We have a customer who rents out small assembly and test cells, and they want an air-driven rotary table with adjustable ends and end-of-stroke signals. The units move from job to job and get re-set by somebody new each time, so they take knocks, oil mist and careless valve settings. I expect 4,000 a year. It has to turn 180 degrees, with each end adjustable by 5 degrees either way, and the angle readable by eye to 5 degrees. Torque is 0.31 N m at 0.5 MPa and 0.43 N m at 0.7 MPa. With light tooling (0.00004 kg m²) a quarter turn should take 0.07 s. The table carries 40 N at its face, across or along the axis, and the unit's own stops must take 0.013 J. The end position mustn't shift more than 0.1 degree as line pressure wanders between 0.15 and 0.7 MPa. Proof pressure is 1.05 MPa.

It must drop into their cells: two M4 bolts 29 mm apart with a 3 mm pin 12 mm ahead of them, on the underside or either flank, or end-on to a plate with a 42 mm hole and four M4 bolts on a 34 mm square. Tooling has a 20 mm spigot and, on a 30 mm circle, four M4 screws with a 3 mm pin midway between two of them. Air comes through 4 mm tubes from their throttled five-port valve, into M5 ports. The end signals go to 24 V inputs, 40 mA at most, through small two-pole latching plugs. Keep it within 95 mm long, 50 wide and 70 high with fittings, not counting tubes and leads, and under 300 g.

I'd like to build it for about 65 euros. We have what any pneumatics maker has: moulding for plastics and rubber, presses, lathes, mills, grinders, laser cutting, gear cutting and assembly, with outside suppliers for forgings, die and investment castings, sintered parts, extrusions, heat treatment, plating and standard parts.

# The design

**What the cell asks of it**

Three loads matter: air on the moving parts, 40 N at the table's face, and the blow at the end of each stroke. The blow is the hardest. At 0.07 s for 90 degrees the table averages 22.4 rad/s. Throttled to a steady speed, the light tooling alone carries ½ × 0.00004 × 22.4² = 0.010 J. That leaves 0.003 J for the unit's own turning parts.

**Getting half a turn out of a 50 mm width**

A rack and pinion is the first alternative. With a 5 mm pitch radius, 0.31 N m needs 62 N, so a piston of about 13 mm. The 190 degrees from end to end need 16.6 mm of stroke. Teeth as long as the stroke, the stroke itself, two 5 mm pistons and two 3 mm end walls then add up to 49 mm, which leaves nothing of the width. Set upright it would fit, but cut teeth and two pistons cost more than one vane. A smaller pinion shortens it, but needs fatter pistons and loads the teeth more.

A vane in a round chamber drives the shaft directly and has no backlash. Two vanes would double the torque, but two fixed stoppers leave each vane less than 180 degrees. So it is one vane and one stopper.

The chamber is 21.4 mm across and 14.5 mm long, with a 7 mm hub. It sweeps (21.4² − 7²)/8 × 14.5, less 10 mm³ for the round corners, or 731 mm³ a radian. At 0.5 MPa that gives 0.365 N m, and 0.51 N m at 0.7 MPa. I estimate seal and bush friction at 0.045 N m at 0.5 MPa, which leaves 0.32 N m.

The stopper's two halves reach 62 degrees each side of its middle. With the stroke opened to 190 degrees, the rubber-coated vane still clears it by 0.6 mm.

**Keeping the blow off the vane**

Letting the vane hit the stopper would be cheapest, but the end would then rest on rubber and plastic. Instead a steel lever outside the chamber strikes one of two M5 adjusting bolts, 6.75 mm either side of the axis. One turn of a bolt moves its end by about 7 degrees.

I take the contact as about 40 kN/mm, an estimate to be tested. The rated energy then gives √(2 × 0.013 × 40,000,000) = 1.02 kN, and the air brings it to about 1.1 kN. The lever is 42CrMo4, with the end of its arm induction hardened.

From 0.15 to 0.7 MPa the air's push on the bolt changes by 0.55 × 731 / 6.75 = 60 N. That moves the end 0.0015 mm, or about 0.013 degree.

**Carrying the table without bending the shaft**

If the 5 mm shaft alone carried the table, 40 N at 33.5 mm ahead of the bush's middle would sag it at least 0.08 mm, before any bearing play. So the lever has a 17 mm journal in a thin 6803 ball bearing, and the table bolts to the lever. With 18 mm between that bearing and the shaft's front bush, 40 N at the face puts 74 N on the bearing and 34 N on the bush.

The stop's blow lands between the two. The bush takes 1.1 kN × 13.2/18 = 0.8 kN. That is about twice what a 695 ball bearing stands at rest, so the front support is a greased bush of solid phosphor bronze. The shaft's tail sees only about 72 N of air load, and there a 695 is enough.

**Joining shaft, lever and table**

A strap with two M2.5 screws clamps the shaft's flat. At 0.4 N m the screws pull about 800 N each. The flat is 2.9 mm wide, so it resists 1,600 N × 1.47 mm = 2.4 N m, against 0.51 N m from the vane.

Between table and lever the whole blow passes, 1.1 kN × 6.75 mm = 7.4 N m. Three M3 screws of class 12.9 hold an estimated 8 N m by friction. That is a thin margin, so a 3 mm dowel backs them. Alone it would press the table with 1,350 N / (3 × 3.5 mm) = 130 MPa, and 6061-T6 yields at about 275.

**The pressure shell**

The body is a 44 mm square block of 6063-T6. An extrusion gives its section, with corner chamfers and relieved flanks, so only ends, bores and holes are cut. That serves the cost. Chamber, O-ring groove and rear screws follow one another outwards inside a 33 mm pilot.

The rear body, turned from 6061-T6, closes the chamber. At proof pressure the air pushes on it with 503 mm² × 1.05 MPa = 528 N. Its three M2.5 screws preload the joint with about 2,400 N.

The M4 cross holes pass ahead of the chamber's floor, at 10 mm from the block's rear end.

**Vane, stopper and rubber**

Turning and milling the vane shaft from bar would start with about 15 cm³ of steel and keep a tenth of it. With the price aim in mind it is investment cast in 420 stainless steel, hardened, ground and polished. Nitrile rubber, which stands oil mist, is cured round the vane and through three holes in it.

The stopper is moulded in PBT-GF30 and carries a nitrile frame seal. Air pushes on it with 7.2 × 14.5 × 0.7 = 73 N, shared by two 2 mm dowels held in both halves of the chamber. Its wings end 3 mm short of the front floor, where the air comes in.

**Signals, scale and hoses**

An encoder would tell more than the cell asks and would eat into the 65 euros. A magnet on the shaft's tail works two bought reed switches instead. Their blocks slide round a slotted tube and lock with one screw each. Cover, blocks, end cap and magnet lever are injection moulded, since screw seats, slots and snap hooks then cost no machining. Slit ribs grip the leads, which end in two-pole plugs.

The table has a tick every 2.5 degrees, longer every 10. Two bought push-in elbows take the 4 mm tubes.

**Assembly and service**

1. Shaft O-ring, backup ring and bush go into the body, then the stopper's dowels.
2. The stopper is laid on the hub, and both slide in together, so no seal drags over another.
3. The rear body closes the chamber.
4. The lever goes on with its bearing and the loose strap, followed by the ring collar. The strap is tightened through a window in the block's top.
5. Table, adjusting bolts and the window's rubber cap follow, then magnet, switches and elbows.

To change the vane's or the stopper's seal, the switch unit, magnet lever and rear body come off, and the strap is loosened through the window. The vane's seal comes with a new shaft. The shaft's O-rings lie behind the pressed bush and bearing, so they are no field repair.

**Check against the brief**

- Torque: 0.32 N m estimated at 0.5 MPa, so the margin is thin. At 0.7 MPa, friction may take 0.08 N m. To be tested.
- Stroke 180 degrees, each end ±5: met, with 0.6 mm of bolt travel either way. Backed out about 5 degrees further, a bolt lets the vane hit the stopper, so the bolts need a limit to their travel, which isn't in the model yet.
- Scale: met, 2.5 degrees for the 5 asked.
- Quarter turn in 0.07 s: to be tested with the customer's valve and the restrictors in the ports.
- 40 N at the face: across the axis, 74 N on the table bearing and 34 N on the bush; along it, 40 N on the table bearing, which the ring collar holds against a pull. Met by calculation: a 6803 stands over 1,000 N at rest, and the bush sees 34 N / (5 × 3.4 mm) = 2 MPa, where bronze takes over 20.
- Stops at 0.013 J: to be tested for life.
- Careless valve settings: missed. Nothing in the unit limits its speed, so a valve throttle left too far open can overload the stops even with light tooling. Before release each port needs a fixed restrictor that still allows the 0.07 s turn, and the stops must be made stronger too if a test at 0.7 MPa with the valve wide open, the first stroke after venting included, then brings them more than 0.013 J. The model still lacks the restrictors and has the stops as they are, not strengthened.
- End shift with pressure: about 0.013 degree calculated, to be tested.
- Proof pressure: the screws' preload is over four times the load; to be tested.
- Oil mist and knocks: nitrile seals chosen for the oil; both to be tested.
- Mounting, tooling, ports and signal connections: met (bolts 29 mm apart, pin 12 mm ahead, 42 mm pilots, 34 mm square; 20 mm recess, 30 mm circle; M5; 24 V, 40 mA), with the elbows swivelled aside if a plate behind the block stands higher than it. Switching at both ends is to be tested.
- Size: met, 84.7 × 44 × 59.8 mm within 95 × 50 × 70.
- Mass: met on an estimate of 252 g, against 300.
- 65 euros: not costed; parts, tooling and assembly must be priced at 4,000 a year before release. The extrusion, cast shaft, moulded switch parts and reed switches serve it.

Weak spots still open:

- The stops limit energy, not weight. Four kilograms of steel with 0.004 kg m² may reach them at only 2.5 rad/s, and restrictors that allow the 0.07 s turn won't hold it to that, so heavy work needs shock absorbers on the cell however the valve is set. The customer must be asked whether theirs have them.
- Away from exactly 180 degrees, the lever meets a bolt's point on its edge. If the life test shows wear there, the bolts need domed points.
- There is no brake. Without air, only seal friction holds the table. If the customer's tooling could then swing dangerously, the cell needs a lock; we have yet to ask.

design.py (build123d, millimetres) builds the pieces and their assembly, and ends with product, the parts list, where each made piece names the folder of its shop programs. Its other words: bodies: what moves as one, the first standing still; joins: how the copies of a body hold; joints: a tree, each at 0 in the pose drawn; stops: copies that meet at the end of a range; cables: drawn only; order: each copy with the way it comes from, and how far; show: about six seconds of the product at work; stands: false if it is held, hung or bolted down; mounted: what a wall, door or bench holds; in_place: wound, tied or threaded where it sits; carries: the load of its use; yearly: how many are made in a year; spec: the ratings, loads, sizes and flows of such a product; drives: what moves each axis; tools: tool points with their payload. Part 1 of 2:

FILE: design.py
"""Pneumatic rotary table: size 3, single vane, 180 degrees, with switch unit and two push-in elbows.

The pieces on the axis share one frame: Z runs along the axis toward the table, from the square
block's rear end, and Y points to the ports. Names that end in _Z are stations along that axis.
"""

from collections import namedtuple
from math import cos, pi, radians, sin, tan

from build123d import *


# ---------------------------------------------------------------- sizes
# d and depth: the finished hole or thread; mouth: across its countersink
Drilling = namedtuple("Drilling", "d depth drill drill_depth mouth pitch", defaults=[0])
DRILL_POINT = 140
EDGE, LEAD_IN = 0.3, 0.5
PRESS, RING_FIT, SLIP = 0.01, 0.005, 0.03  # on the diameter; RING_FIT: over size for k5, under size for h5
DRAFT, SHORT_DRAFT = 0.6, 1

# Body
BLOCK_W, BLOCK_L, BLOCK_CORNER = 44, 26, 3
RELIEF_W, RELIEF_DEPTH = 21, 0.4
PILOT_D, REAR_PILOT_Z, FRONT_PILOT_Z = 42, -2, 29
NOSE_D, NOSE_Z = 41, 33.5
MOUNT_PITCH, MOUNT_Z = 29, 10
MOUNT_HOLE = Drilling(4.3, 23, 4.3, 23, 4.8)  # through, from both faces, for M4 bolts
LOCATE_Z, LOCATE_HOLE = 22, Drilling(3, 4, 2.8, 5, 4)  # 3 H7, for an ISO 2338 pin
END_PITCH, END_HOLE = 34, Drilling(4, 7, 3.3, 14, 4.4, 0.7)  # M4 end mounting
PORT_PITCH, PORT_Z = 10, 4.5
PORT_HOLE = Drilling(5, 5, 4.2, 6.5, 5.2, 0.8)  # M5 x 0.8 pneumatic port
AIR_HOLE = Drilling(2, 14, 2, 14, 0)
ADJUST_PITCH, ADJUST_Z = 13.5, 15.3
ADJUST_HOLE = Drilling(5, 17, 4.2, 18.5, 5.2, 0.8)
WINDOW_L, WINDOW_W, WINDOW_Z, WINDOW_DEPTH = 12, 4, 22.5, 12.5
INDEX_Z = 30

# Vane chamber: 731 mm3 a radian, so 0.366 N m at 0.5 MPa before friction
CHAMBER_D, CHAMBER_REAR_Z, CHAMBER_FRONT_Z = 21.4, -8.5, 6
CHAMBER_L = CHAMBER_FRONT_Z - CHAMBER_REAR_Z
CHAMBER_MID_Z = (CHAMBER_FRONT_Z + CHAMBER_REAR_Z) / 2
CHAMBER_CORNER = 1.5
MOUTH_L, MOUTH_ANGLE = 0.4, 15  # the seals' lead-in in each half: half as deep as their squeeze, so they still press at the joint
# Greased (friction 0.1), lips at 0.6 N/mm, hub rings, O-rings and bush take 0.045 N m at 0.5 MPa, which leaves 0.32 N m
CORD, LIP_SQUEEZE = 1, 0.2
FACE_RING_D, FACE_GROOVE_PCD, FACE_GROOVE_W, FACE_GROOVE_DEPTH = 23, 23.8, 1.5, 0.78
SHAFT_HOLE_D, LIP_L, GLAND_D = 5.2, 0.7, 6.7
BACKUP_D, BACKUP_BORE, BACKUP_T = 6.5, 5.15, 0.5
SEAT_OFFSET, SEAT_RELIEF_D, SEAT_RELIEF = 2.5, 10, 0.2

# Ball bearings 695 and 6803, to ISO 15; the outer ring is drawn with balls and shields as one
Bearing = namedtuple("Bearing", "bore outside width inner_rim outer_rim")
SHAFT_BEARING = Bearing(5, 13, 4, 7.6, 8.1)
TABLE_BEARING = Bearing(17, 26, 5, 19.9, 20.4)
CAVITY_D, TABLE_SEAT_Z = 23, 26

# Flanged bush, s6 in an H7 seat; of solid bronze, since it takes the blow of every stop
BUSH_D, BUSH_L, BUSH_FLANGE_D, BUSH_FLANGE_T, BUSH_RECESS_D, BUSH_GRIP = 7, 4, 10, 1, 10.8, 0.025
BUSH_BORE = SHAFT_BEARING.bore + SLIP  # reamed over size: it closes as the bush is pressed in
BUSH_Z = CHAMBER_FRONT_Z + SEAT_OFFSET
CAVITY_Z = BUSH_Z + BUSH_L

# Ring collar
COLLAR_Z = TABLE_SEAT_Z + TABLE_BEARING.width
COLLAR_D, COLLAR_BORE, COLLAR_T, COLLAR_RECESS_D, COLLAR_PCD = 36.8, 23, 1.2, 37.4, 31
COLLAR_FLOOR_Z = COLLAR_Z - 0.2  # the narrowest bearing still stands proud, and is clamped
M25_CLEAR = 2.8
M25_HOLE = Drilling(2.5, 5, 2.05, 6.2, 2.7, 0.45)

# Rear body
REAR_D, REAR_Z, REAR_PLAY = 33, -12, 0.04
BOSS_D = 16
BOSS_Z = CHAMBER_REAR_Z - SEAT_OFFSET - SHAFT_BEARING.width
BOLT_PCD, NOTCH_ROOT_D, NOTCH_Z = 28.8, 22.8, -8
BOLT_ANGLE, FOOT_ANGLE, BOLT_NOTCH_W, FOOT_NOTCH_W = 30, 90, 7, 6
BOLT_HOLE = Drilling(2.7, 8.5, 2.7, 8.5, 0)
BOLT_THREAD = M25_HOLE._replace(mouth=M25_HOLE.d)
FOOT_HOLE = Drilling(2.5, 5.5, 2.05, 6.5, 2.7, 0.45)

# Vane shaft and its bonded seal
SHAFT_D, SHAFT_REAR_Z, SHAFT_FRONT_Z = SHAFT_BEARING.bore, -24.5, 30
SHAFT_TIP_D, SHAFT_TIP_ANGLE = 2.6, 25  # the cone opens the O-ring, and passes 0.4 under the loose retainer to lift it
FLAT_Y, REAR_FLAT_Z, FRONT_FLAT_Z = 2, -19, 19
FLAT_RUN_OUT = 3  # a radius up which the O-rings ride unharmed
HUB_D, VANE_L, VANE_T, VANE_R, VANE_ROOT_R = 7, 12, 2, 9.3, 4.2
HUB_REAR_Z, HUB_FRONT_Z = CHAMBER_MID_Z - VANE_L / 2, CHAMBER_MID_Z + VANE_L / 2
ANCHORS, ANCHOR_D, ANCHOR_R, ANCHOR_PITCH = 3, 2, 5.8, 3.5  # holes through which the rubber joins both sides of the vane
COAT_T, COAT_GAP, SEAL_LIP_W, SEAL_LIP_EDGE = 4, 0.3, 1, 0.35

# Stopper and its seal
STOPPER_GAP, STOPPER_HUB_GAP, STOPPER_WEB = 0.15, 0.25, 4.2
STOPPER_REACH = 62  # the vane clears it by 0.6 with the stroke set to 190 degrees
STOPPER_PARTING_Z = CHAMBER_REAR_Z + CHAMBER_CORNER
WING_R, WING_Z = 6.6, 3
GROOVE_W, GROOVE_DEPTH, FRAME_T, FRAME_LIP_R = 1.6, 1.2, 1.2, 0.5
DOWEL_D, STOPPER_DOWEL_L, DOWEL_R, DOWEL_ANGLE = 2 + PRESS, 20, 8.3, 40  # ISO 8734, hardened, m6 rounded up
DOWEL_HOLE = Drilling(2, 4, 1.8, 4.7, 2.4)
DOWEL_SLIP_HOLE = Drilling(DOWEL_HOLE.d + SLIP, 1.8, 1.8, 2.3, 2.5)  # reamed, like the stopper: both ends of the dowels bear its 73 N
STOPPER_CORE_D = 1.6

# Stopper lever and retainer
LEVER_Z, CLAMP_Z, ARM_Z, SHOULDER_Z, LEVER_FRONT_Z = 13, 18, 18.5, 25.3, 33
LEVER_D, LEVER_HUB_D, ARM_W, ARM_ROOT_R, CLAMP_Y = 19.5, 9, 7, 3.5, 1.7
RETAINER_L, RETAINER_W, RETAINER_T, RETAINER_PITCH = 15, 5.4, 2.5, 9
RETAINER_HOLE = Drilling(2.5, 4.2, 2.05, 5.2, 2.7, 0.45)

# Table
TABLE_D, TABLE_Z, TABLE_FACE_Z = 41, 34, 44
TABLE_PILOT_D, TABLE_PILOT_Z = 41.3, 40.2
TICKS, TICK_Z, TICK_DEPTH = 144, 34.4, 0.15
TICK_SHORT, TICK_TEN, TICK_QUARTER = 1.8, 2.5, 3.1
RECESS_D, RECESS_Z = 20, 41.5  # centres the work
WORK_PCD, WORK_HOLE = 30, Drilling(4, 7, 3.3, 8.4, 4.4, 0.7)
TABLE_PCD, TABLE_SCREW_Z, TABLE_DOWEL_D, TABLE_DOWEL_L = 11, 37, 3, 8
TABLE_COUNTERBORE_D, TABLE_SCREW_HOLE = 6, Drilling(3.4, 9, 3.4, 9, 0)
TABLE_DOWEL_HOLE = Drilling(TABLE_DOWEL_D + SLIP, 4.4, 2.8, 5, 3.6)  # blind, so that the dowel is shut in
LEVER_DOWEL_HOLE = TABLE_DOWEL_HOLE._replace(d=TABLE_DOWEL_D, depth=TABLE_DOWEL_L / 2)
LEVER_SCREW_HOLE = Drilling(3, 5, 2.5, 6, 3.3, 0.5)

# Adjusting bolts, lock nuts and rubber cap. The lever's hardened arm ends on the bolts' flat points, steel on steel:
# at about 40 kN/mm the rated 0.013 J strikes with 1.1 kN (7.5 N m), and an end gives 0.01 degree from 0.15 to 0.7 MPa
ADJUST_L, NUT_AF, NUT_H, NUT_TURNS = 25, 8, 4, (27, -3)
CAP_L, CAP_W, CAP_H, CAP_CORNER, CAP_PLUG_H, CAP_GRIP = 13.4, 5.6, 1.2, 2.2, 3, 0.5

# Switch cover and end cap
FLANGE_D, FLANGE_Z, FLANGE_SEAT_Z, FLANGE_EDGE = 34, -16, -13.5, 0.7
FOOT_W, HEAD_NOTCH_W, COVER_WALL = 5.8, 5.6, 1.6
TUBE_D, TUBE_BORE, TUBE_BORE_DRAFT, TUBE_Z = 19.2, 16.3, 1.2, -38
SLOT_Z, SLOT_W, BRIDGE_W, BRIDGE_Y = -33.4, 3.4, 3.2, 9.2
END_Z, END_WALL, END_EDGE, END_ROOM_D, END_SPIGOT_D, END_SPIGOT_L = -40.7, 1.2, 0.5, 13.2, 15, 0.9
HOOK_X, HOOK_T, HOOK_W, HOOK_TIP_X, HOOK_NOSE, HOOK_ANGLE = 6.7, 0.9, 2.4, 8.15, 2, 120
HOOK_PLAY = 0.2
KEY_W, KEY_H, KEY_PLAY, KEY_LEAD, KEY_ANGLE = 2, 1.2, 0.3, 12, 270  # its notch lies behind the lower bridge

# Switch blocks: Y runs out along their screws
SWITCH_BLOCK_R, SWITCH_BLOCK_REAR_Z, SWITCH_BLOCK_FRONT_Z = 14.8, -40.3, -16.1
SWITCH_BLOCK_TURNS, RECESS_TURN, SWITCH_BLOCK_EDGE = (75, -46), 22, 0.7
HEEL, HEEL_LEAN, TOE, TOE_LEAN = (-5.2, 8.3), 8, (7.2, 7.6), 20
CLAMP_SCREW_Z, HEAD_SEAT_Y, HEAD_SEAT_D = -22.7, 14, 5.4
LEAD_NOTCH_X, LEAD_NOTCH_W, LEAD_NOTCH_Z = 4.8, 3.1, -36.2
HOLDER_W, HOLDER_H, HOLDER_L, HOLDER_LAND, HOLDER_BEVEL, HOLDER_Y = 5.5, 2.5, 6.4, 0.3, 10, 9.7
HOLDER_PLAY, HOLDER_BACK_PLAY = 0.2, 0.05
CORING_X, CORING_Y, CORINGS = (-3.7, 1.3), 13, ((-28.9, 3), (-37.7, 2.6))  # z and length of each

# Reed switches (Littelfuse 59010, 3 x 9) in silicone sleeves, level with the magnet; leads and JST GH plugs
REED_D, REED_L, REED_Y, REED_Z, REED_PLAY = 3, 9, 11, -28, 0.25
SLEEVE_D, SLEEVE_SQUEEZE = 4, 0.12  # the wedge ends on its pocket's roof, so the switch bears only the sleeve's 10 N or so
CRADLE_R = SLEEVE_D / 2 - SLEEVE_SQUEEZE
REED_X = HOLDER_W / 2 - (REED_Y - HOLDER_Y - HOLDER_LAND) * tan(radians(HOLDER_BEVEL)) + CRADLE_R / cos(radians(HOLDER_BEVEL))
LEAD_D, LEAD_GRIP, LEAD_LOOP, SLIT_FLARE = 0.8, 0.15, 5, 20
RIB_T, RIB_ZS = 1.2, (REED_Z - REED_PLAY, -34.6)  # two slit ribs pinch both leads; the first also stops the switch
PLUG_L, PLUG_W, PLUG_H, PLUG_PITCH, PLUG_X, PLUG_YS = 5.7, 3.75, 2.9, 1.25, -39, (11, 18)
LATCH_W, LATCH_T, LATCH_H = 2, 0.5, 4.15

# Magnet lever
MAGNET_LEVER_Z, MAGNET_LEVER_T, MAGNET_LEVER_R, MAGNET_LEVER_W = -24, 4.4, 7.5, 8
MAGNET_HUB_D, MAGNET_HUB_Z, MAGNET_BORE = 7.4, BOSS_Z - EDGE, 5.1
MAGNET_D, MAGNET_L, MAGNET_POCKET, MAGNET_R, GLUE_GAP = 3, 6, 3.4, 5, 0.2
SET_SCREW_Z = MAGNET_LEVER_Z + MAGNET_LEVER_T / 2
SET_SCREW_L, SET_SCREW_HOLE = 5, Drilling(2, 6.5, 1.6, 7.5, 0, 0.4)

# Push-in elbows, M5 to 4 mm tube: Z rises from the port's face, the tube comes along +X
GASKET_D, GASKET_T, STUD_L, STUD_BORE = 7.4, 0.5, 3.2, 2.5
STUD_AF, STUD_D, STUD_HEX_H, STUD_NECK_D, STUD_H = 7, 7.4, 6.8, 5.4, 7.6
ELBOW_D, ELBOW_H, ELBOW_RIM_D, ELBOW_RIM_H, TUBING_D = 6.6, 11, 7, 0.8, 4
SOCKET_D, SOCKET_MOUTH_D, SOCKET_X, SOCKET_STEP_X, SOCKET_END_X = 9.1, 9.5, 4, 8.4, 13.7
SOCKET_ROUND, SOCKET_BLEND = 0.7, 0.4
BUTTON_D, BUTTON_T, BUTTON_STEM_D, BUTTON_STEM_L, BUTTON_GAPS = 9, 1.6, 5.8, 5, (0.4, 1.4)
COLLET_D, COLLET_L = 7, 1.5

# Screw heads: across, high, height of the rim, across the crown, key or recess
HEADS = {("cap", 2.5): (4.5, 2.5, 2.25, 4.1, 2), ("cap", 3): (5.5, 3, 2.7, 5, 2.5),
         ("button", 2.5): (4.7, 1.4, 0.2, 1.9, 1.5), ("pan", 2.5): (5, 2.1, 0.9, 2.4, 2.8)}

# Stroke
STROKE, POSE = 180, 5
RATED_MPA, RATED_N = 0.5, 40
SWEPT = (CHAMBER_D ** 2 - HUB_D ** 2) / 8 * CHAMBER_L - (1 - pi / 4) * CHAMBER_CORNER ** 2 * CHAMBER_D
END_A, END_B = -STROKE / 2 - POSE, STROKE / 2 - POSE


# ---------------------------------------------------------------- patterns and profiles
def polar(radius, angle):
    return radius * cos(radians(angle)), radius * sin(radians(angle))


def bolt_circle(diameter, count, first):
    return [polar(diameter / 2, first + k * 360 / count) for k in range(count)]


def lean(length, angle=DRAFT):
    return length * tan(radians(angle))


def bevelled(corners):
    """A turned profile as (radius, z), from corners (diameter, z) or (diameter, z, chamfer)."""
    spots = [Vector(corner[0] / 2, corner[1]) for corner in corners]
    points = []
    for k, (corner, spot) in enumerate(zip(corners, spots)):
        points += [spot + (spots[k + side] - spot).normalized() * corner[2] for side in (-1, 1)] if corner[2:] else [spot]
    return [(point.X, point.Y) for point in points]


def outline(points, plane=Plane.XZ):
    return plane * Face(Wire.make_polygon(points))


def hole_shape(hole):
    """What countersink, drill and tap or reamer take out of a face at z = 0."""
    r, tip = hole.d / 2, hole.drill / 2 / tan(radians(DRILL_POINT / 2))
    over = EDGE / 2
    points = [(0, over), (hole.mouth / 2 + over, over), (r, r - hole.mouth / 2)] if hole.mouth > hole.d else [(0, 0), (r, 0)]
    if hole.drill < hole.d:
        points += [(r, -hole.depth), (hole.drill / 2, -hole.depth)]
    points += [(hole.drill / 2, -hole.drill_depth), (0, -hole.drill_depth - tip)]
    return Solid.revolve(outline(points), 360, Axis.Z)


def drill(hole, spots, outward=(0, 0, 1)):
    with Locations(*[Plane(spot, z_dir=outward) for spot in spots]):
        add(hole_shape(hole), mode=Mode.SUBTRACT)


def at_z(spots, z):
    return [(x, y, z) for x, y in spots]


def on_side(outward, pitch, z):
    """The places of a pair of holes on a side of the block, or of one in its middle."""
    x, y, _ = outward
    reach = BLOCK_W / 2 - (RELIEF_DEPTH if x and pitch < RELIEF_W else 0)
    return [(x * reach + y * u, y * reach + x * u, z) for u in ((-pitch / 2, pitch / 2) if pitch else (0,))]


def tick_length(k):
    return TICK_QUARTER if k % (TICKS // 4) == 0 else TICK_TEN if k % (TICKS // 36) == 0 else TICK_SHORT


def tick_shape(radius, z, length):
    """A V groove along the top of a cylinder."""
    vee = [(0, radius - TICK_DEPTH), (2 * TICK_DEPTH, radius + TICK_DEPTH), (-2 * TICK_DEPTH, radius + TICK_DEPTH)]
    return Solid.extrude(outline(vee, Plane.XY.offset(z)), (0, 0, length))


def tube_radius(z):
    return TUBE_D / 2 - lean(FLANGE_Z - z)


def tube_bore_radius(z):
    return TUBE_BORE / 2 - lean(REAR_Z - z, TUBE_BORE_DRAFT)


def gland(floor_z, way):
    """The bottom of an O-ring's gland behind a floor of the chamber."""
    return [(d, floor_z + way * LIP_L) for d in (GLAND_D, SHAFT_HOLE_D)]


def bearing_seat():
    """Bearing seat, relief and gland in the rear body, from the outside in."""
    seat_d, seat_z = SHAFT_BEARING.outside - PRESS, CHAMBER_REAR_Z - SEAT_OFFSET  # N7
    return [(seat_d, BOSS_Z, EDGE), (seat_d, seat_z), (SEAT_RELIEF_D, seat_z), (SEAT_RELIEF_D, seat_z + SEAT_RELIEF),
            (GLAND_D, seat_z + SEAT_RELIEF, EDGE), *gland(CHAMBER_REAR_Z, -1)]


def bush_seat():
    """Recess for the flange, seat of the bush and gland in the body, from the outside in."""
    flange_z = CAVITY_Z - BUSH_FLANGE_T
    return [(BUSH_RECESS_D, CAVITY_Z, EDGE), (BUSH_RECESS_D, flange_z), (BUSH_D, flange_z, LEAD_IN), (BUSH_D, BUSH_Z),
            (GLAND_D, BUSH_Z - BACKUP_T), *gland(CHAMBER_FRONT_Z, 1)]


def chamber_mouth(way):
    """The lead-in of the body's (1) or the rear body's (-1) half of the chamber, as (radius, z)."""
    return [(CHAMBER_D / 2 + lean(MOUTH_L, MOUTH_ANGLE), 0), (CHAMBER_D / 2, way * MOUTH_L)]


def chamber_shape(grow=0):
    with BuildPart() as chamber:
        with Locations((0, 0, CHAMBER_MID_Z)):
            Cylinder(CHAMBER_D / 2 + grow, CHAMBER_L + 2 * grow)
        fillet(chamber.edges().filter_by(GeomType.CIRCLE), CHAMBER_CORNER + grow)
    return chamber.part


def lip_outline(root, way):
    """A seal's unsqueezed outline through the axis, from the radius root to the bore, above (1) or below (-1)."""
    tip = CHAMBER_D / 2 + LIP_SQUEEZE
    with BuildSketch(Plane.YZ) as lip:
        with Locations((way * (root + tip) / 2, CHAMBER_MID_Z)):
            Rectangle(tip - root, CHAMBER_L + 2 * LIP_SQUEEZE)
        fillet([v for v in lip.vertices() if abs(v.X) > CHAMBER_D / 2], CHAMBER_CORNER + LIP_SQUEEZE)
    return lip.sketch


def block_outline():
    h, r = BLOCK_W / 2, RELIEF_W / 2
    quarter = [(h - RELIEF_DEPTH, r - RELIEF_DEPTH), (h, r), (h, h - BLOCK_CORNER), (h - BLOCK_CORNER, h)]
    half = quarter + [(-x, y) for x, y in quarter[::-1]]
    return half + [(-x, -y) for x, y in half]


TOP, BOTTOM, NEAR, FAR, REARWARD = (0, 1, 0), (0, -1, 0), (-1, 0, 0), (1, 0, 0), (0, 0, -1)
END_SPOTS = [(x * END_PITCH / 2, y * END_PITCH / 2) for x, y in ((1, 1), (-1, 1), (-1, -1), (1, -1))]
BOLT_SPOTS, FOOT_SPOTS = bolt_circle(BOLT_PCD, 3, BOLT_ANGLE), bolt_circle(BOLT_PCD, 3, FOOT_ANGLE)
COLLAR_SPOTS = bolt_circle(COLLAR_PCD, 3, 30)
DOWEL_SPOTS = [polar(DOWEL_R, 90 + side * DOWEL_ANGLE) for side in (-1, 1)]
TABLE_SPOTS, TABLE_DOWEL_SPOTS = bolt_circle(TABLE_PCD, 3, 30), bolt_circle(TABLE_PCD, 1, 90)
WORK_SPOTS, WORK_PIN_SPOTS = bolt_circle(WORK_PCD, 4, 45), bolt_circle(WORK_PCD, 1, 90)
RETAINER_SPOTS = [(side * RETAINER_PITCH / 2, CLAMP_Y, WINDOW_Z) for side in (-1, 1)]
HOLDER_CROWN_R = tube_bore_radius(SLOT_Z - SLOT_W / 2)

# Turned profiles, each from the end at which it opens; a corner that is sliced off only aims a chamfer
BODY_FRONT = bevelled([(COLLAR_RECESS_D, NOSE_Z), (NOSE_D, NOSE_Z, EDGE), (NOSE_D, FRONT_PILOT_Z),
                       (PILOT_D, FRONT_PILOT_Z, EDGE), (PILOT_D, BLOCK_L)])[1:]
BODY_FRONT_BORE = bevelled([(NOSE_D, NOSE_Z), (COLLAR_RECESS_D, NOSE_Z, EDGE), (COLLAR_RECESS_D, COLLAR_FLOOR_Z),
                            (TABLE_BEARING.outside, COLLAR_FLOOR_Z, EDGE), (TABLE_BEARING.outside, TABLE_SEAT_Z),
                            (CAVITY_D, TABLE_SEAT_Z, EDGE), (CAVITY_D, CAVITY_Z), *bush_seat()])[1:]
BODY_REAR = bevelled([(REAR_D, REAR_PILOT_Z), (PILOT_D, REAR_PILOT_Z, EDGE), (PILOT_D, 0)])[1:]
BODY_REAR_RECESS = bevelled([(PILOT_D, REAR_PILOT_Z), (REAR_D, REAR_PILOT_Z, EDGE), (REAR_D, 0)])[1:]
REAR_BODY_FRONT = bevelled([(0, 0), (REAR_D - REAR_PLAY, 0, EDGE), (REAR_D - REAR_PLAY, REAR_Z + EDGE)])[1:]
REAR_BODY_BACK = bevelled([(0, BOSS_Z), (BOSS_D, BOSS_Z, EDGE), (BOSS_D, REAR_Z), (REAR_D - REAR_PLAY, REAR_Z, EDGE),
                           (REAR_D - REAR_PLAY, 0)])[1:-1]
REAR_BODY_BORE = bevelled([(BOSS_D, BOSS_Z), *bearing_seat()])[1:]
BUSH_NOSE = bevelled([(0, 0), (BUSH_D + BUSH_GRIP, 0, EDGE), (BUSH_D + BUSH_GRIP, BUSH_L - BUSH_FLANGE_T),
                      (BUSH_FLANGE_D, BUSH_L - BUSH_FLANGE_T), (BUSH_FLANGE_D, BUSH_L)])[1:]
BUSH_FLANGE = bevelled([(0, BUSH_L), (BUSH_FLANGE_D, BUSH_L, EDGE), (BUSH_FLANGE_D, 0)])[1:-1]
LEVER_FRONT = bevelled([(0, LEVER_FRONT_Z), (TABLE_BEARING.bore - SLIP, LEVER_FRONT_Z, EDGE), (TABLE_BEARING.bore - SLIP, COLLAR_Z),
                        (TABLE_BEARING.bore + RING_FIT, COLLAR_Z - LEAD_IN), (TABLE_BEARING.bore + RING_FIT, TABLE_SEAT_Z),
                        (LEVER_D, TABLE_SEAT_Z), (LEVER_D, LEVER_Z)])[1:]
TABLE_REAR = bevelled([(0, COLLAR_Z), (LEVER_D, COLLAR_Z, EDGE / 2), (LEVER_D, TABLE_Z), (TABLE_D, TABLE_Z, EDGE),
                       (TABLE_D, TABLE_PILOT_Z - EDGE / 2), (TABLE_PILOT_D, TABLE_PILOT_Z),
                       (TABLE_PILOT_D, TABLE_FACE_Z - LEAD_IN)])[1:]
TABLE_FRONT = bevelled([(0, TABLE_FACE_Z), (TABLE_PILOT_D, TABLE_FACE_Z, LEAD_IN), (TABLE_PILOT_D, TABLE_Z)])[1:-1]
TABLE_SOCKET = bevelled([(LEVER_D, COLLAR_Z), (TABLE_BEARING.bore, COLLAR_Z, EDGE),
                         (TABLE_BEARING.bore, LEVER_FRONT_Z), (0, LEVER_FRONT_Z)])[1:]
TABLE_RECESS = bevelled([(TABLE_D, TABLE_FACE_Z), (RECESS_D, TABLE_FACE_Z, EDGE), (RECESS_D, RECESS_Z), (0, RECESS_Z)])[1:]


def to_axis(profile):
    """A turned profile, closed along the axis."""
    points = [(0, profile[0][1]), *profile]
    return outline(points + [(0, profile[-1][1])] if profile[-1][0] else points)


def radial(y, z=0, x=0):
    """A plane that faces out along +Y; its own y runs rearward."""
    return Plane((x, y, z), x_dir=(1, 0, 0), z_dir=TOP)


# ---------------------------------------------------------------- made pieces
def make_body():
    """Extruded block with half the vane chamber, the ports, the lever's cavity and the table bearing's seat."""
    chamber = chamber_shape()
    with BuildPart() as body:
        extrude(outline(block_outline(), Plane.XY), BLOCK_L)
        chamfer(body.edges().filter_by(Axis.Z, reverse=True), EDGE)
        for profile in (BODY_FRONT, BODY_REAR):
            revolve(to_axis(profile), Axis.Z)
        for profile in (BODY_FRONT_BORE, BODY_REAR_RECESS, chamber_mouth(1)):
            revolve(to_axis(profile), Axis.Z, mode=Mode.SUBTRACT)
        add(chamber, mode=Mode.SUBTRACT)
        Hole(SHAFT_HOLE_D / 2)
        with BuildSketch():  # for the O-ring; both its lands lie in the one joint face
            Circle((FACE_GROOVE_PCD + FACE_GROOVE_W) / 2)
            Circle((FACE_GROOVE_PCD - FACE_GROOVE_W) / 2, mode=Mode.SUBTRACT)
        extrude(amount=FACE_GROOVE_DEPTH, mode=Mode.SUBTRACT)
        for side in (TOP, BOTTOM, NEAR, FAR):
            drill(MOUNT_HOLE, on_side(side, MOUNT_PITCH, MOUNT_Z), side)
        for side in (BOTTOM, NEAR, FAR):
            drill(LOCATE_HOLE, on_side(side, 0, LOCATE_Z), side)
        drill(END_HOLE, at_z(END_SPOTS, BLOCK_L))
        drill(END_HOLE, at_z(END_SPOTS, 0), REARWARD)
        for hole in (PORT_HOLE, AIR_HOLE):
            drill(hole, on_side(TOP, PORT_PITCH, PORT_Z), TOP)
        drill(ADJUST_HOLE, on_side(TOP, ADJUST_PITCH, ADJUST_Z), TOP)
        drill(M25_HOLE, at_z(COLLAR_SPOTS, COLLAR_FLOOR_Z))
        drill(BOLT_THREAD, at_z(BOLT_SPOTS, 0), REARWARD)
        drill(DOWEL_HOLE, at_z(DOWEL_SPOTS, CHAMBER_FRONT_Z), REARWARD)
        with BuildSketch(radial(BLOCK_W / 2, WINDOW_Z)):  # a key reaches the retainer's screws here, at mid-stroke
            SlotOverall(WINDOW_L, WINDOW_W)
        extrude(amount=-WINDOW_DEPTH, mode=Mode.SUBTRACT)
        add(tick_shape(NOSE_D / 2, INDEX_Z, TICK_QUARTER), mode=Mode.SUBTRACT)
    return body.part


def make_rear_body():
    """Closes the chamber. Three notches take its own screws, three the switch cover's feet."""
    chamber = chamber_shape()
    with BuildPart() as rear:
        revolve(to_axis(REAR_BODY_FRONT[:-1] + REAR_BODY_BACK[::-1]), Axis.Z)
        for profile in (REAR_BODY_BORE, chamber_mouth(-1)):
            revolve(to_axis(profile), Axis.Z, mode=Mode.SUBTRACT)
        add(chamber, mode=Mode.SUBTRACT)
        Hole(SHAFT_HOLE_D / 2)
        with BuildSketch(Plane.XY.offset(NOTCH_Z)):
            for width, first in ((BOLT_NOTCH_W, BOLT_ANGLE), (FOOT_NOTCH_W, FOOT_ANGLE)):
                with PolarLocations(NOTCH_ROOT_D / 2 + width, 3, first):
                    SlotCenterToCenter(width, width)
        extrude(amount=REAR_Z - NOTCH_Z, mode=Mode.SUBTRACT)
        drill(BOLT_HOLE, at_z(BOLT_SPOTS, NOTCH_Z), REARWARD)
        drill(FOOT_HOLE, at_z(FOOT_SPOTS, NOTCH_Z), REARWARD)
        drill(DOWEL_SLIP_HOLE, at_z(DOWEL_SPOTS, CHAMBER_REAR_Z))
    return rear.part


def vane_outline(stock=0):
    with BuildSketch() as vane:
        Circle(HUB_D / 2 + stock)
        Rectangle(VANE_T + 2 * stock, VANE_R, align=(Align.CENTER, Align.MAX))
        fillet([v for v in vane.vertices() if -HUB_D < v.Y < -EDGE], VANE_ROOT_R - stock)
    return vane.sketch


def make_vane_shaft(stock=0):
    """Shaft, hub and vane in one piece; with stock, as cast. It slides in its bearings, so the vane centres itself."""
    vane, end, journal = vane_outline(stock), SHAFT_D - SLIP + 2 * stock, SHAFT_D - RING_FIT + 2 * stock
    cone_z = SHAFT_FRONT_Z - (end - SHAFT_TIP_D) / 2 / lean(1, SHAFT_TIP_ANGLE)
    with BuildPart() as shaft:
        revolve(outline(bevelled([
            (0, SHAFT_REAR_Z), (end, SHAFT_REAR_Z, LEAD_IN + stock), (end, BOSS_Z - LEAD_IN), (journal, BOSS_Z), (journal, CHAMBER_MID_Z),
            (end, CHAMBER_MID_Z), (end, cone_z), (SHAFT_TIP_D, SHAFT_FRONT_Z), (0, SHAFT_FRONT_Z)])), Axis.Z)
        extrude(Plane.XY.offset(HUB_REAR_Z) * vane, VANE_L, dir=(0, 0, 1))
        with BuildSketch(Plane.YZ):
            with Locations((-ANCHOR_R, CHAMBER_MID_Z)), GridLocations(0, ANCHOR_PITCH, 1, ANCHORS):
                Circle(ANCHOR_D / 2)
        extrude(amount=HUB_D / 2, both=True, mode=Mode.SUBTRACT)
        if not stock:
            with BuildSketch(Plane.YZ):
                for z, side in ((REAR_FLAT_Z, Align.MAX), (FRONT_FLAT_Z, Align.MIN)):
                    with Locations((FLAT_Y + FLAT_RUN_OUT, z)):
                        Circle(FLAT_RUN_OUT)
                        Rectangle(2 * FLAT_RUN_OUT, VANE_L, align=(Align.CENTER, side))
            extrude(amount=SHAFT_D, both=True, mode=Mode.SUBTRACT)
    return shaft.part


def vane_seal_envelope():
    """The rubber's outside: a coat on the vane, a lip round it, and a ring on each end of the hub."""
    lip, room = lip_outline(0, -1), chamber_shape(-COAT_GAP)
    with BuildPart() as coat:
        add(room)
        Box(COAT_T, CHAMBER_D, 2 * CHAMBER_L, align=(Align.CENTER, Align.MAX, Align.CENTER), mode=Mode.INTERSECT)
    with BuildPart() as rubber:
        extrude(lip, SEAL_LIP_W / 2, both=True)
        chamfer([e for e in rubber.edges() if abs(e.center().X) > SEAL_LIP_EDGE and e.center().Y < -EDGE], SEAL_LIP_EDGE)
        with Locations((0, 0, CHAMBER_MID_Z)):
            Cylinder(HUB_D / 2, CHAMBER_L + 2 * LIP_SQUEEZE)
        add(coat.part)
    return rubber.part


def make_vane_seal():
    """Nitrile rubber of 60 Shore A, cured on the primed vane and through its holes; drawn unsqueezed, and squeezed by an eighth."""
    envelope, shaft = vane_seal_envelope(), make_vane_shaft()
    with BuildPart() as seal:
        add(envelope)
        add(shaft, mode=Mode.SUBTRACT)
    return seal.part


def stopper_hole():
    """Cored under size for the reamer, narrowest behind its lead-in."""
    waist, z = STOPPER_CORE_D / 2, WING_Z - LEAD_IN
    return Solid.revolve(to_axis([(waist, z), (waist + lean(z - CHAMBER_REAR_Z), CHAMBER_REAR_Z)]), 360, Axis.Z)


def make_stopper(reamed=True):
    """Parts the two rooms. Its wings end short of the chamber's floor, where the air comes in."""
    outer, inner = CHAMBER_D / 2 - STOPPER_GAP, HUB_D / 2 + STOPPER_HUB_GAP
    rear_z, front_z = CHAMBER_REAR_Z + STOPPER_GAP, CHAMBER_FRONT_Z - STOPPER_GAP
    with BuildPart() as stopper:
        with BuildSketch(Plane.XY.offset(STOPPER_PARTING_Z)) as section:
            Circle(outer)
            Circle(WING_R, mode=Mode.SUBTRACT)
            Polygon((0, 0), *[polar(CHAMBER_D, 90 + k * STOPPER_REACH) for k in (-1, 0, 1)], align=None, mode=Mode.INTERSECT)
            with Locations((0, (inner / 2 + DOWEL_R) / 2)):
                Rectangle(STOPPER_WEB, DOWEL_R - inner / 2)
            Circle(inner, mode=Mode.SUBTRACT)
            with Locations((0, HUB_D / 2), (0, CHAMBER_D / 2)):
                Rectangle(GROOVE_W, 2 * GROOVE_DEPTH, mode=Mode.SUBTRACT)
        extrude(amount=front_z - STOPPER_PARTING_Z, taper=DRAFT)
        extrude(section.sketch, STOPPER_PARTING_Z - rear_z, dir=REARWARD)
        corner = 0.7 * CHAMBER_CORNER  # clears the chamber's round corners
        revolve(outline(bevelled([(0, rear_z), (CHAMBER_D, rear_z, corner), (CHAMBER_D, front_z, corner), (0, front_z)])),
                Axis.Z, mode=Mode.INTERSECT)
        with Locations((0, 0, CHAMBER_REAR_Z), (0, 0, CHAMBER_FRONT_Z)):
            Box(GROOVE_W, CHAMBER_D, 2 * GROOVE_DEPTH, mode=Mode.SUBTRACT)
        with BuildSketch(Plane.XY.offset(WING_Z)):
            with PolarLocations(STOPPER_WEB / 2 - lean(CHAMBER_L), 2):
                Rectangle(CHAMBER_D, 2 * CHAMBER_D, align=(Align.MIN, Align.CENTER))
        extrude(amount=CHAMBER_L, taper=SHORT_DRAFT, mode=Mode.SUBTRACT)
        with Locations(*DOWEL_SPOTS):
            add(stopper_hole(), mode=Mode.SUBTRACT)
        with Locations(*at_z(DOWEL_SPOTS, WING_Z - LEAD_IN / 2)):
            Cone(STOPPER_CORE_D / 2, STOPPER_CORE_D / 2 + LEAD_IN, LEAD_IN, mode=Mode.SUBTRACT)
            if reamed:
                Hole(DOWEL_SLIP_HOLE.d / 2)
    return stopper.part


def make_stopper_seal():
    """A frame that seals on the bore, the hub and both floors; drawn unsqueezed. Its window follows the groove's draft."""
    frame = lip_outline(HUB_D / 2 - LIP_SQUEEZE, 1)
    low, high = HUB_D / 2 + GROOVE_DEPTH, CHAMBER_D / 2 - GROOVE_DEPTH
    rear_z, front_z = CHAMBER_REAR_Z + GROOVE_DEPTH, CHAMBER_FRONT_Z - GROOVE_DEPTH
    taper = lean(front_z - STOPPER_PARTING_Z)
    with BuildPart() as seal:
        extrude(frame, FRAME_T / 2, both=True)
        fillet([e for e in seal.edges() if abs(e.center().X) > FRAME_LIP_R], FRAME_LIP_R)
        extrude(outline([(low, rear_z), (high, rear_z), (high - taper, front_z), (low + taper, front_z)], Plane.YZ),
                FRAME_T, both=True, mode=Mode.SUBTRACT)
    return seal.part


def make_backup_ring():
    with BuildPart() as ring:
        with BuildSketch():
            Circle(BACKUP_D / 2)
            Circle(BACKUP_BORE / 2, mode=Mode.SUBTRACT)
        extrude(amount=BACKUP_T)
    return ring.part


def make_shaft_bush():
    """Carries the shaft just behind the lever; its nose holds the front backup ring."""
    with BuildPart() as bush:
        revolve(to_axis(BUSH_NOSE[:-1] + BUSH_FLANGE[::-1]), Axis.Z)
        with Locations(Plane((0, 0, 0), z_dir=REARWARD), Plane.XY.offset(BUSH_L)):
            CounterSinkHole(BUSH_BORE / 2, BUSH_BORE / 2 + EDGE, counter_sink_angle=90)
    return bush.part


def arm_outline():
    """The lever's hub and the arm that strikes the adjusting bolts, drawn on past the rim."""
    with BuildSketch() as arm:
        Circle(LEVER_HUB_D / 2)
        Rectangle(ARM_W, LEVER_D / 2 + 1, align=(Align.CENTER, Align.MAX))
        fillet([v for v in arm.vertices() if -LEVER_HUB_D / 2 < v.Y < -EDGE], ARM_ROOT_R)
    return arm.sketch


def make_stopper_lever():
    """Clamped on the shaft's flat; its journal runs in the table bearing and centres the table."""
    arm = arm_outline()
    with BuildPart() as lever:
        revolve(to_axis(LEVER_FRONT), Axis.Z)
        with BuildSketch(Plane.XY.offset(LEVER_Z)):
            Circle(LEVER_D)
            add(arm, mode=Mode.SUBTRACT)
        extrude(amount=ARM_Z - LEVER_Z, mode=Mode.SUBTRACT)
        with Locations((0, CLAMP_Y, CLAMP_Z)):
            Box(LEVER_D, LEVER_D, SHOULDER_Z - CLAMP_Z, align=(Align.CENTER, Align.MIN, Align.MIN), mode=Mode.SUBTRACT)
        with Locations(Plane((0, 0, LEVER_Z), z_dir=REARWARD)):
            CounterSinkHole(SHAFT_D / 2, SHAFT_D / 2 + EDGE, counter_sink_angle=90)
        drill(RETAINER_HOLE, RETAINER_SPOTS, TOP)
        drill(LEVER_SCREW_HOLE, at_z(TABLE_SPOTS, LEVER_FRONT_Z))
        drill(LEVER_DOWEL_HOLE, at_z(TABLE_DOWEL_SPOTS, LEVER_FRONT_Z))
    return lever.part


def make_lever_retainer():
    """A quenched and tempered strap, which two screws draw onto the shaft's flat."""
    with BuildPart() as retainer:
        with BuildSketch():
            RectangleRounded(RETAINER_L, RETAINER_W, RETAINER_T / 2)
            with GridLocations(RETAINER_PITCH, 0, 2, 1):
                Circle(M25_CLEAR / 2, mode=Mode.SUBTRACT)
        extrude(amount=RETAINER_T)
    return retainer.part


def make_ring_collar():
    with BuildPart() as collar:
        with BuildSketch():
            Circle(COLLAR_D / 2)
            Circle(COLLAR_BORE / 2, mode=Mode.SUBTRACT)
            with Locations(*COLLAR_SPOTS):
                Circle(M25_CLEAR / 2, mode=Mode.SUBTRACT)
        extrude(amount=COLLAR_T)
    return collar.part


def make_table():
    with BuildPart() as table:
        revolve(to_axis(TABLE_REAR[:-1] + TABLE_FRONT[::-1]), Axis.Z)
        for profile in (TABLE_SOCKET, TABLE_RECESS):
            revolve(to_axis(profile), Axis.Z, mode=Mode.SUBTRACT)
        drill(WORK_HOLE, at_z(WORK_SPOTS, TABLE_FACE_Z))
        drill(LOCATE_HOLE, at_z(WORK_PIN_SPOTS, TABLE_FACE_Z))
        drill(TABLE_SCREW_HOLE, at_z(TABLE_SPOTS, RECESS_Z))
        drill(TABLE_DOWEL_HOLE, at_z(TABLE_DOWEL_SPOTS, LEVER_FRONT_Z), REARWARD)
        with Locations(*at_z(TABLE_SPOTS, RECESS_Z)):
            Hole(TABLE_COUNTERBORE_D / 2, RECESS_Z - TABLE_SCREW_Z)
        add([tick_shape(TABLE_D / 2, TICK_Z, tick_length(k)).rotate(Axis.Z, k * 360 / TICKS) for k in range(TICKS)],
            mode=Mode.SUBTRACT)
    return table.part


def make_rubber_cap():
    with BuildPart() as cap:
        with BuildSketch():
            RectangleRounded(CAP_L, CAP_W, CAP_CORNER)
        extrude(amount=CAP_H)
        fillet(cap.edges().group_by(Axis.Z)[-1], LEAD_IN)
        with BuildSketch():  # the plug
            SlotOverall(WINDOW_L + CAP_GRIP, WINDOW_W + CAP_GRIP)
        extrude(amount=-CAP_PLUG_H)
        chamfer(cap.edges().group_by(Axis.Z)[0], LEAD_IN)
    return cap.part


def slot_shape():
    """One of the tube's two slots, with half of the recess over each bridge."""
    flare = SLOT_W / 2 + lean(FLANGE_D, SHORT_DRAFT)
    with BuildPart() as slot:
        extrude(outline([(0, SLOT_Z - SLOT_W / 2), (FLANGE_D, SLOT_Z - flare), (FLANGE_D, SLOT_Z + flare),
                         (0, SLOT_Z + SLOT_W / 2)]), BOLT_PCD / 2, both=True)
        with Locations((0, 0, SLOT_Z)):
            Box(BRIDGE_W, 2 * BRIDGE_Y, 2 * SLOT_W, mode=Mode.SUBTRACT)
    return slot.part


def flange_coring():
    """Three pockets between the feet, which keep the flange's wall even"""
    with BuildPart() as coring:
        with BuildSketch(Plane.XY.offset(REAR_Z)):
            Circle(FLANGE_D / 2 - COVER_WALL)
            Circle(TUBE_BORE / 2 + COVER_WALL, mode=Mode.SUBTRACT)
            with PolarLocations(FLANGE_D / 4, 3, FOOT_ANGLE):
                Rectangle(FLANGE_D / 2, HEAD_NOTCH_W + 2 * COVER_WALL, mode=Mode.SUBTRACT)
        extrude(amount=FLANGE_Z + COVER_WALL - REAR_Z)
    return coring.part


def make_switch_cover():
    """Flange on three feet, and the slotted tube round which the switch blocks are set."""
    slot, coring, rim, thick = slot_shape(), flange_coring(), FLANGE_D / 2, REAR_Z - FLANGE_Z
    with BuildPart() as cover:
        revolve(outline([(TUBE_BORE / 2, REAR_Z), (rim, REAR_Z), (rim - lean(thick, SHORT_DRAFT), FLANGE_Z), (TUBE_D / 2, FLANGE_Z),
                         (tube_radius(TUBE_Z), TUBE_Z), (tube_bore_radius(TUBE_Z), TUBE_Z)]), Axis.Z)
        fillet(cover.edges().filter_by(GeomType.CIRCLE).group_by(Axis.Z)[1].sort_by(SortBy.RADIUS)[-1], FLANGE_EDGE)
        with BuildSketch(Plane.XY.offset(REAR_Z)):
            with PolarLocations(BOLT_PCD / 2 + FOOT_W / 2, 3, FOOT_ANGLE):
                SlotCenterToCenter(FOOT_W, FOOT_W)
            Circle(rim, mode=Mode.INTERSECT)
        extrude(amount=NOTCH_Z - REAR_Z, taper=SHORT_DRAFT)
        with BuildSketch(Plane.XY.offset(FLANGE_SEAT_Z)):
            with PolarLocations(BOLT_PCD / 2 + HEAD_NOTCH_W / 2, 3, FOOT_ANGLE):
                SlotCenterToCenter(HEAD_NOTCH_W, HEAD_NOTCH_W)
        extrude(amount=FLANGE_Z - FLANGE_SEAT_Z, mode=Mode.SUBTRACT)
        add(coring, mode=Mode.SUBTRACT)
        with Locations(*at_z(FOOT_SPOTS, NOTCH_Z)):
            Hole(M25_CLEAR / 2)
        with PolarLocations(0, 2):
            add(slot, mode=Mode.SUBTRACT)
        with BuildSketch(Plane.XY.offset(TUBE_Z)):  # for the end cap's key
            with PolarLocations(TUBE_BORE / 2, 1, KEY_ANGLE):
                Rectangle(2 * COVER_WALL, KEY_W + KEY_PLAY)
        extrude(amount=KEY_H + KEY_PLAY, taper=KEY_LEAD, mode=Mode.SUBTRACT)
    return cover.part


def hook_window():
    """The opening in the end cap behind a hook's catch."""
    catch_z = SLOT_Z - SLOT_W / 2 + HOOK_PLAY
    with BuildPart() as window:
        with BuildSketch(Plane.XY.offset(END_Z)):
            with Locations((HOOK_X, 0)):
                Rectangle(HOOK_TIP_X - HOOK_X + EDGE / 2, HOOK_W + EDGE, align=(Align.MIN, Align.CENTER))
        extrude(amount=catch_z - END_Z, taper=SHORT_DRAFT)
    return window.part


def make_end_cap():
    """Closes the tube; two hooks catch behind the slots' edge. Its key lets it go home only with both hooks clear of the bridges."""
    window, rim = hook_window(), tube_radius(TUBE_Z)
    floor_z, catch_z = END_Z + END_WALL, window.bounding_box().max.Z
    with BuildPart() as cap:
        revolve(outline([(0, END_Z), (rim - lean(TUBE_Z - END_Z, SHORT_DRAFT), END_Z), (rim, TUBE_Z), (END_SPIGOT_D / 2, TUBE_Z),
                         (END_SPIGOT_D / 2 - 0.1, TUBE_Z + END_SPIGOT_L), (END_ROOM_D / 2, TUBE_Z + END_SPIGOT_L),
                         (END_ROOM_D / 2 - 0.1, floor_z), (0, floor_z)]), Axis.Z)
        fillet(cap.edges().filter_by(GeomType.CIRCLE).sort_by(Axis.Z)[0], END_EDGE)
        with Locations((0, 0, floor_z)):  # room for the hooks to bend
            Box(2 * HOOK_TIP_X + EDGE, 2 * HOOK_W, SLOT_W, align=(Align.CENTER, Align.CENTER, Align.MIN), mode=Mode.SUBTRACT)
        with BuildSketch(Plane.XY.offset(floor_z)):
            with PolarLocations(HOOK_X - HOOK_T, 2):
                Rectangle(HOOK_TIP_X - HOOK_X + HOOK_T, HOOK_W, align=(Align.MIN, Align.CENTER))
        extrude(amount=catch_z + HOOK_NOSE - floor_z, taper=DRAFT)
        ramp = outline([(HOOK_TIP_X, catch_z + EDGE), (HOOK_TIP_X, catch_z + HOOK_NOSE), (HOOK_X + EDGE, catch_z + HOOK_NOSE)])
        extrude([ramp, ramp.rotate(Axis.Z, 180)], HOOK_W, both=True, mode=Mode.SUBTRACT)
        with PolarLocations(0, 2):
            add(window, mode=Mode.SUBTRACT)
        with BuildSketch(Plane.XY.offset(TUBE_Z)):  # the key
            with PolarLocations((END_ROOM_D / 2 + rim) / 2, 1, KEY_ANGLE - HOOK_ANGLE):
                Rectangle(rim - END_ROOM_D / 2 - 2 * EDGE, KEY_W)
        extrude(amount=KEY_H, taper=KEY_LEAD)
    return cap.part


def switch_block_outline():
    """The block's section, before the tube's seat is taken out of it."""
    top = SWITCH_BLOCK_R + 1
    with BuildSketch() as section:
        Polygon(HEEL, (0, HEEL[1]), (0, TOE[1]), TOE, (TOE[0] + lean(top - TOE[1], TOE_LEAN), top),
                (HEEL[0] + lean(top - HEEL[1], HEEL_LEAN), top), align=None)
        Circle(SWITCH_BLOCK_R, mode=Mode.INTERSECT)
        fillet(section.vertices().sort_by(Axis.Y)[-2:], LEAD_IN)
    return section.sketch


def switch_channel():
    """The switch's cradle and the leads' way, crossed by two slit ribs"""
    floor, roof, rear_z = TOE[1] - 1, REED_Y + CRADLE_R, SWITCH_BLOCK_REAR_Z - 3
    inner, wall, slope = REED_X - SLEEVE_D / 2 - HOLDER_BACK_PLAY, REED_X + CRADLE_R, lean(roof - floor, SHORT_DRAFT)
    pinch, span = (LEAD_D - LEAD_GRIP) / 2, LEAD_D + LEAD_GRIP
    slit = [(pinch - lean(span, SHORT_DRAFT), REED_Y + span), (pinch + lean(span, SHORT_DRAFT), REED_Y - span),
            (pinch + lean(REED_Y - span - floor, SLIT_FLARE), floor)]
    with BuildPart() as channel:
        with BuildSketch(Plane.XY.offset(rear_z)) as section:
            Polygon((inner - slope, floor), (wall + slope, floor), (wall, roof), (inner, roof), align=None)
            fillet(section.vertices().group_by(Axis.Y)[-1].sort_by(Axis.X)[-1], REED_D / 2)
        extrude(amount=SWITCH_BLOCK_FRONT_Z - rear_z)
        split(bisect_by=Plane((0, roof, REED_Z + REED_L + REED_PLAY), z_dir=(0, lean(1, SHORT_DRAFT), 1)), keep=Keep.BOTTOM)
        for z in RIB_ZS:
            with BuildSketch(radial(roof, z - RIB_T / 2, REED_X)):
                Rectangle(2 * SLEEVE_D, RIB_T)
            extrude(amount=floor - roof, taper=SHORT_DRAFT, mode=Mode.SUBTRACT)
        with BuildSketch(Plane.XY.offset(rear_z)):
            Polygon(*[(REED_X - x, y) for x, y in slit], *[(REED_X + x, y) for x, y in slit[::-1]], align=None)
        extrude(amount=REED_Z - rear_z)
    return channel.part


def wedge_pocket():
    """Its back wall guides the wedge, and its roof has the curve of the wedge's crown"""
    roof = HOLDER_Y + HOLDER_H
    slope = lean(HOLDER_Y - TOE[1], SHORT_DRAFT)
    with BuildPart() as pocket:
        with BuildSketch(radial(TOE[1], CLAMP_SCREW_Z)):
            Rectangle(HOLDER_W + 2 * (HOLDER_BACK_PLAY + slope), HOLDER_L + 2 * (HOLDER_PLAY + slope))
        extrude(amount=SWITCH_BLOCK_R - TOE[1], taper=SHORT_DRAFT)
        with Locations((0, roof - HOLDER_CROWN_R, CLAMP_SCREW_Z)):
            Cylinder(HOLDER_CROWN_R, 2 * HOLDER_L, mode=Mode.INTERSECT)
    return pocket.part


def switch_block_hollow():
    """The tube's seat, the switch's channel, the wedge's pocket and the corings"""
    rooms = [switch_channel(), wedge_pocket()]
    with BuildPart() as hollow:
        revolve(to_axis([(tube_radius(z), z) for z in (SWITCH_BLOCK_REAR_Z - 4, REAR_Z)]), Axis.Z)
        add(rooms)
        for z, length in CORINGS:
            with BuildSketch(radial(TOE[1], z, sum(CORING_X) / 2)):
                Rectangle(CORING_X[1] - CORING_X[0], length)
            extrude(amount=CORING_Y - TOE[1], taper=SHORT_DRAFT)
    return hollow.part


def make_switch_block():
    section, hollow = switch_block_outline(), switch_block_hollow()
    with BuildPart() as block:
        extrude(Plane.XY.offset(SWITCH_BLOCK_REAR_Z - 1) * section, SWITCH_BLOCK_FRONT_Z - SWITCH_BLOCK_REAR_Z + 2, dir=(0, 0, 1))
        for z, way in ((SWITCH_BLOCK_REAR_Z, -1), (SWITCH_BLOCK_FRONT_Z, 1)):
            split(bisect_by=Plane((0, TOE[1], z), z_dir=(0, lean(1, SHORT_DRAFT), way)), keep=Keep.BOTTOM)
        with BuildSketch(Plane.XZ) as crown:  # rounds the outer edge at the free end
            with Locations((0, SWITCH_BLOCK_REAR_Z)):
                Rectangle(SWITCH_BLOCK_R + 0.05, FLANGE_D, align=Align.MIN)
            fillet(crown.vertices().group_by(Axis.X)[-1], SWITCH_BLOCK_EDGE)
        revolve(axis=Axis.Z, mode=Mode.INTERSECT)
        add(hollow, mode=Mode.SUBTRACT)
        with BuildSketch(radial(SWITCH_BLOCK_R, LEAD_NOTCH_Z, LEAD_NOTCH_X)):  # the switch's leads leave here
            Rectangle(LEAD_NOTCH_W, REED_L, align=(Align.CENTER, Align.MIN))
        extrude(amount=REED_Y - SWITCH_BLOCK_R, taper=SHORT_DRAFT, mode=Mode.SUBTRACT)
        with Locations(radial(SWITCH_BLOCK_R, SLOT_Z), radial(SWITCH_BLOCK_R, CLAMP_SCREW_Z)):
            CounterBoreHole(M25_CLEAR / 2, HEAD_SEAT_D / 2, SWITCH_BLOCK_R - HEAD_SEAT_Y)
    return block.part


def make_holding_block(tapped=True):
    """A nut whose crown bears in the tube's bore, or whose bevel presses a switch's sleeve into its cradle."""
    half, crown = HOLDER_W / 2, HOLDER_CROWN_R
    top = half - lean(HOLDER_H - HOLDER_LAND, HOLDER_BEVEL)
    with BuildPart() as holder:
        with BuildSketch():
            Polygon((-half, 0), (half, 0), (half, HOLDER_LAND), (top, HOLDER_H), (0, 2 * HOLDER_H), (-top, HOLDER_H),
                    (-half, HOLDER_LAND), align=None)
            with Locations((0, HOLDER_H - crown)):
                Circle(crown, mode=Mode.INTERSECT)
        extrude(amount=HOLDER_L / 2, both=True)
        if tapped:
            drill(M25_HOLE._replace(mouth=0), [(0, HOLDER_H, 0)], TOP)
    return holder.part


def make_magnet_lever(tapped=True):
    """Carries the magnet in line with the vane."""
    with BuildPart() as lever:
        with BuildSketch(Plane.XY.offset(MAGNET_LEVER_Z)) as plate:
            Circle(MAGNET_LEVER_R)
            Rectangle(MAGNET_LEVER_W, FLANGE_D, mode=Mode.INTERSECT)
            fillet(plate.vertices(), 1)
        extrude(amount=MAGNET_LEVER_T, taper=SHORT_DRAFT)
        with BuildSketch(Plane.XY.offset(MAGNET_LEVER_Z + MAGNET_LEVER_T)):
            Circle(MAGNET_HUB_D / 2)
        extrude(amount=MAGNET_HUB_Z - MAGNET_LEVER_Z - MAGNET_LEVER_T, taper=SHORT_DRAFT)
        with Locations((0, 0, MAGNET_HUB_Z)):
            CounterSinkHole(MAGNET_BORE / 2, MAGNET_BORE / 2 + EDGE, counter_sink_angle=90)
        with Locations((0, -MAGNET_R, MAGNET_LEVER_Z)):
            Hole((MAGNET_D + GLUE_GAP) / 2, MAGNET_POCKET)
        if tapped:
            drill(SET_SCREW_HOLE, [(0, MAGNET_LEVER_R, SET_SCREW_Z)], TOP)
    return lever.part

# ---------------------------------------------------------------- bought pieces
def make_screw(kind, d, length):
    """ISO 4762 cap, ISO 7380 button or ISO 7045 pan head screw."""
    across, high, rim, crown, key = HEADS[kind, d]
    with BuildPart() as screw:
        with BuildSketch(Plane.XZ):
            with BuildLine():
                Polyline(bevelled([(across, rim), (across, 0), (d, 0), (d, -length, EDGE), (0, -length), (0, high), (crown, high)]))
                RadiusArc((crown / 2, high), (across / 2, rim), 0.8 * (across - crown))
            make_face()
        revolve(axis=Axis.Z)
        if kind == "pan":
            blade = outline([(-key / 2, high), (0, high - 1.6), (key / 2, high)])
            extrude([blade, blade.rotate(Axis.Z, 90)], EDGE, both=True, mode=Mode.SUBTRACT)
        else:
            with BuildSketch(Plane.XY.offset(high)):
                RegularPolygon(key / 2, 6, major_radius=False)
            extrude(amount=-0.55 * high, mode=Mode.SUBTRACT)
    return screw.part


def make_set_screw(d, length):
    """ISO 4026, flat point."""
    with BuildPart() as screw:
        revolve(outline(bevelled([(0, 0), (d, 0, 0.1 * d), (d, -length, 0.12 * d), (0, -length)])), Axis.Z)
        with BuildSketch():
            RegularPolygon(d / 4, 6, major_radius=False)
        extrude(amount=-0.6 * d, mode=Mode.SUBTRACT)
    return screw.part


def make_lock_nut():
    with BuildPart() as nut:
        with BuildSketch():
            RegularPolygon(NUT_AF / 2, 6, major_radius=False)
        extrude(amount=NUT_H)
        bore, face, drop = ADJUST_HOLE.d / 2, NUT_AF / 2 - 0.1, lean(1, 30)
        revolve(outline([(bore, EDGE), (bore + EDGE, 0), (face, 0), (face + 1, drop), (face + 1, NUT_H - drop), (face, NUT_H),
                         (bore + EDGE, NUT_H), (bore, NUT_H - EDGE)]), Axis.Z, mode=Mode.INTERSECT)
    return nut.part


def make_ring(bore, outside, width, edge=0.15):
    """A bearing's ring, a gasket or a sleeve."""
    with BuildPart() as ring:
        with BuildSketch():
            Circle(outside / 2)
            Circle(bore / 2, mode=Mode.SUBTRACT)
        extrude(amount=width)
        chamfer(ring.edges().filter_by(GeomType.CIRCLE), edge)
    return ring.part


def make_o_ring(bore):
    with BuildPart() as ring:
        Torus((bore + CORD) / 2, CORD / 2)
    return ring.part


def make_pin(d, length):
    """A dowel, a magnet or a potted reed switch."""
    with BuildPart() as pin:
        revolve(outline(bevelled([(0, 0), (d, 0, 0.2), (d, length, 0.2), (0, length)])), Axis.Z)
    return pin.part


def make_switch_plug():
    """JST GHR-02V-S: the leads enter at x = 0; the latch on its back also keys it"""
    with BuildPart() as plug:
        Box(PLUG_L, PLUG_W, PLUG_H, align=(Align.MIN, Align.CENTER, Align.MIN))
        root, under = PLUG_L - 2 * LATCH_T, LATCH_H - LATCH_T
        extrude(outline([(PLUG_L, PLUG_H), (root, LATCH_H), (LATCH_T, LATCH_H), (LATCH_T, under), (root - LATCH_T, under), (root, PLUG_H)]),
                LATCH_W / 2, both=True)
        with BuildSketch(Plane.YZ.offset(PLUG_L)):
            with Locations((0, PLUG_H / 2)), GridLocations(PLUG_PITCH, 0, 2, 1):
                Rectangle(PLUG_PITCH / 2, PLUG_H / 2)
        extrude(amount=-PLUG_L / 2, mode=Mode.SUBTRACT)
    return plug.part


def make_elbow_stud():
    with BuildPart() as stud:
        revolve(outline(bevelled([(STUD_BORE, -STUD_L), (PORT_HOLE.d, -STUD_L, LEAD_IN), (PORT_HOLE.d, GASKET_T), (STUD_D, GASKET_T, EDGE),
                                  (STUD_D, STUD_HEX_H, LEAD_IN), (STUD_NECK_D, STUD_HEX_H), (STUD_NECK_D, STUD_H), (STUD_BORE, STUD_H)])), Axis.Z)
        with BuildSketch():
            RegularPolygon(STUD_AF / 2, 6, major_radius=False, rotation=30)
        extrude(amount=STUD_H, both=True, mode=Mode.INTERSECT)
    return stud.part
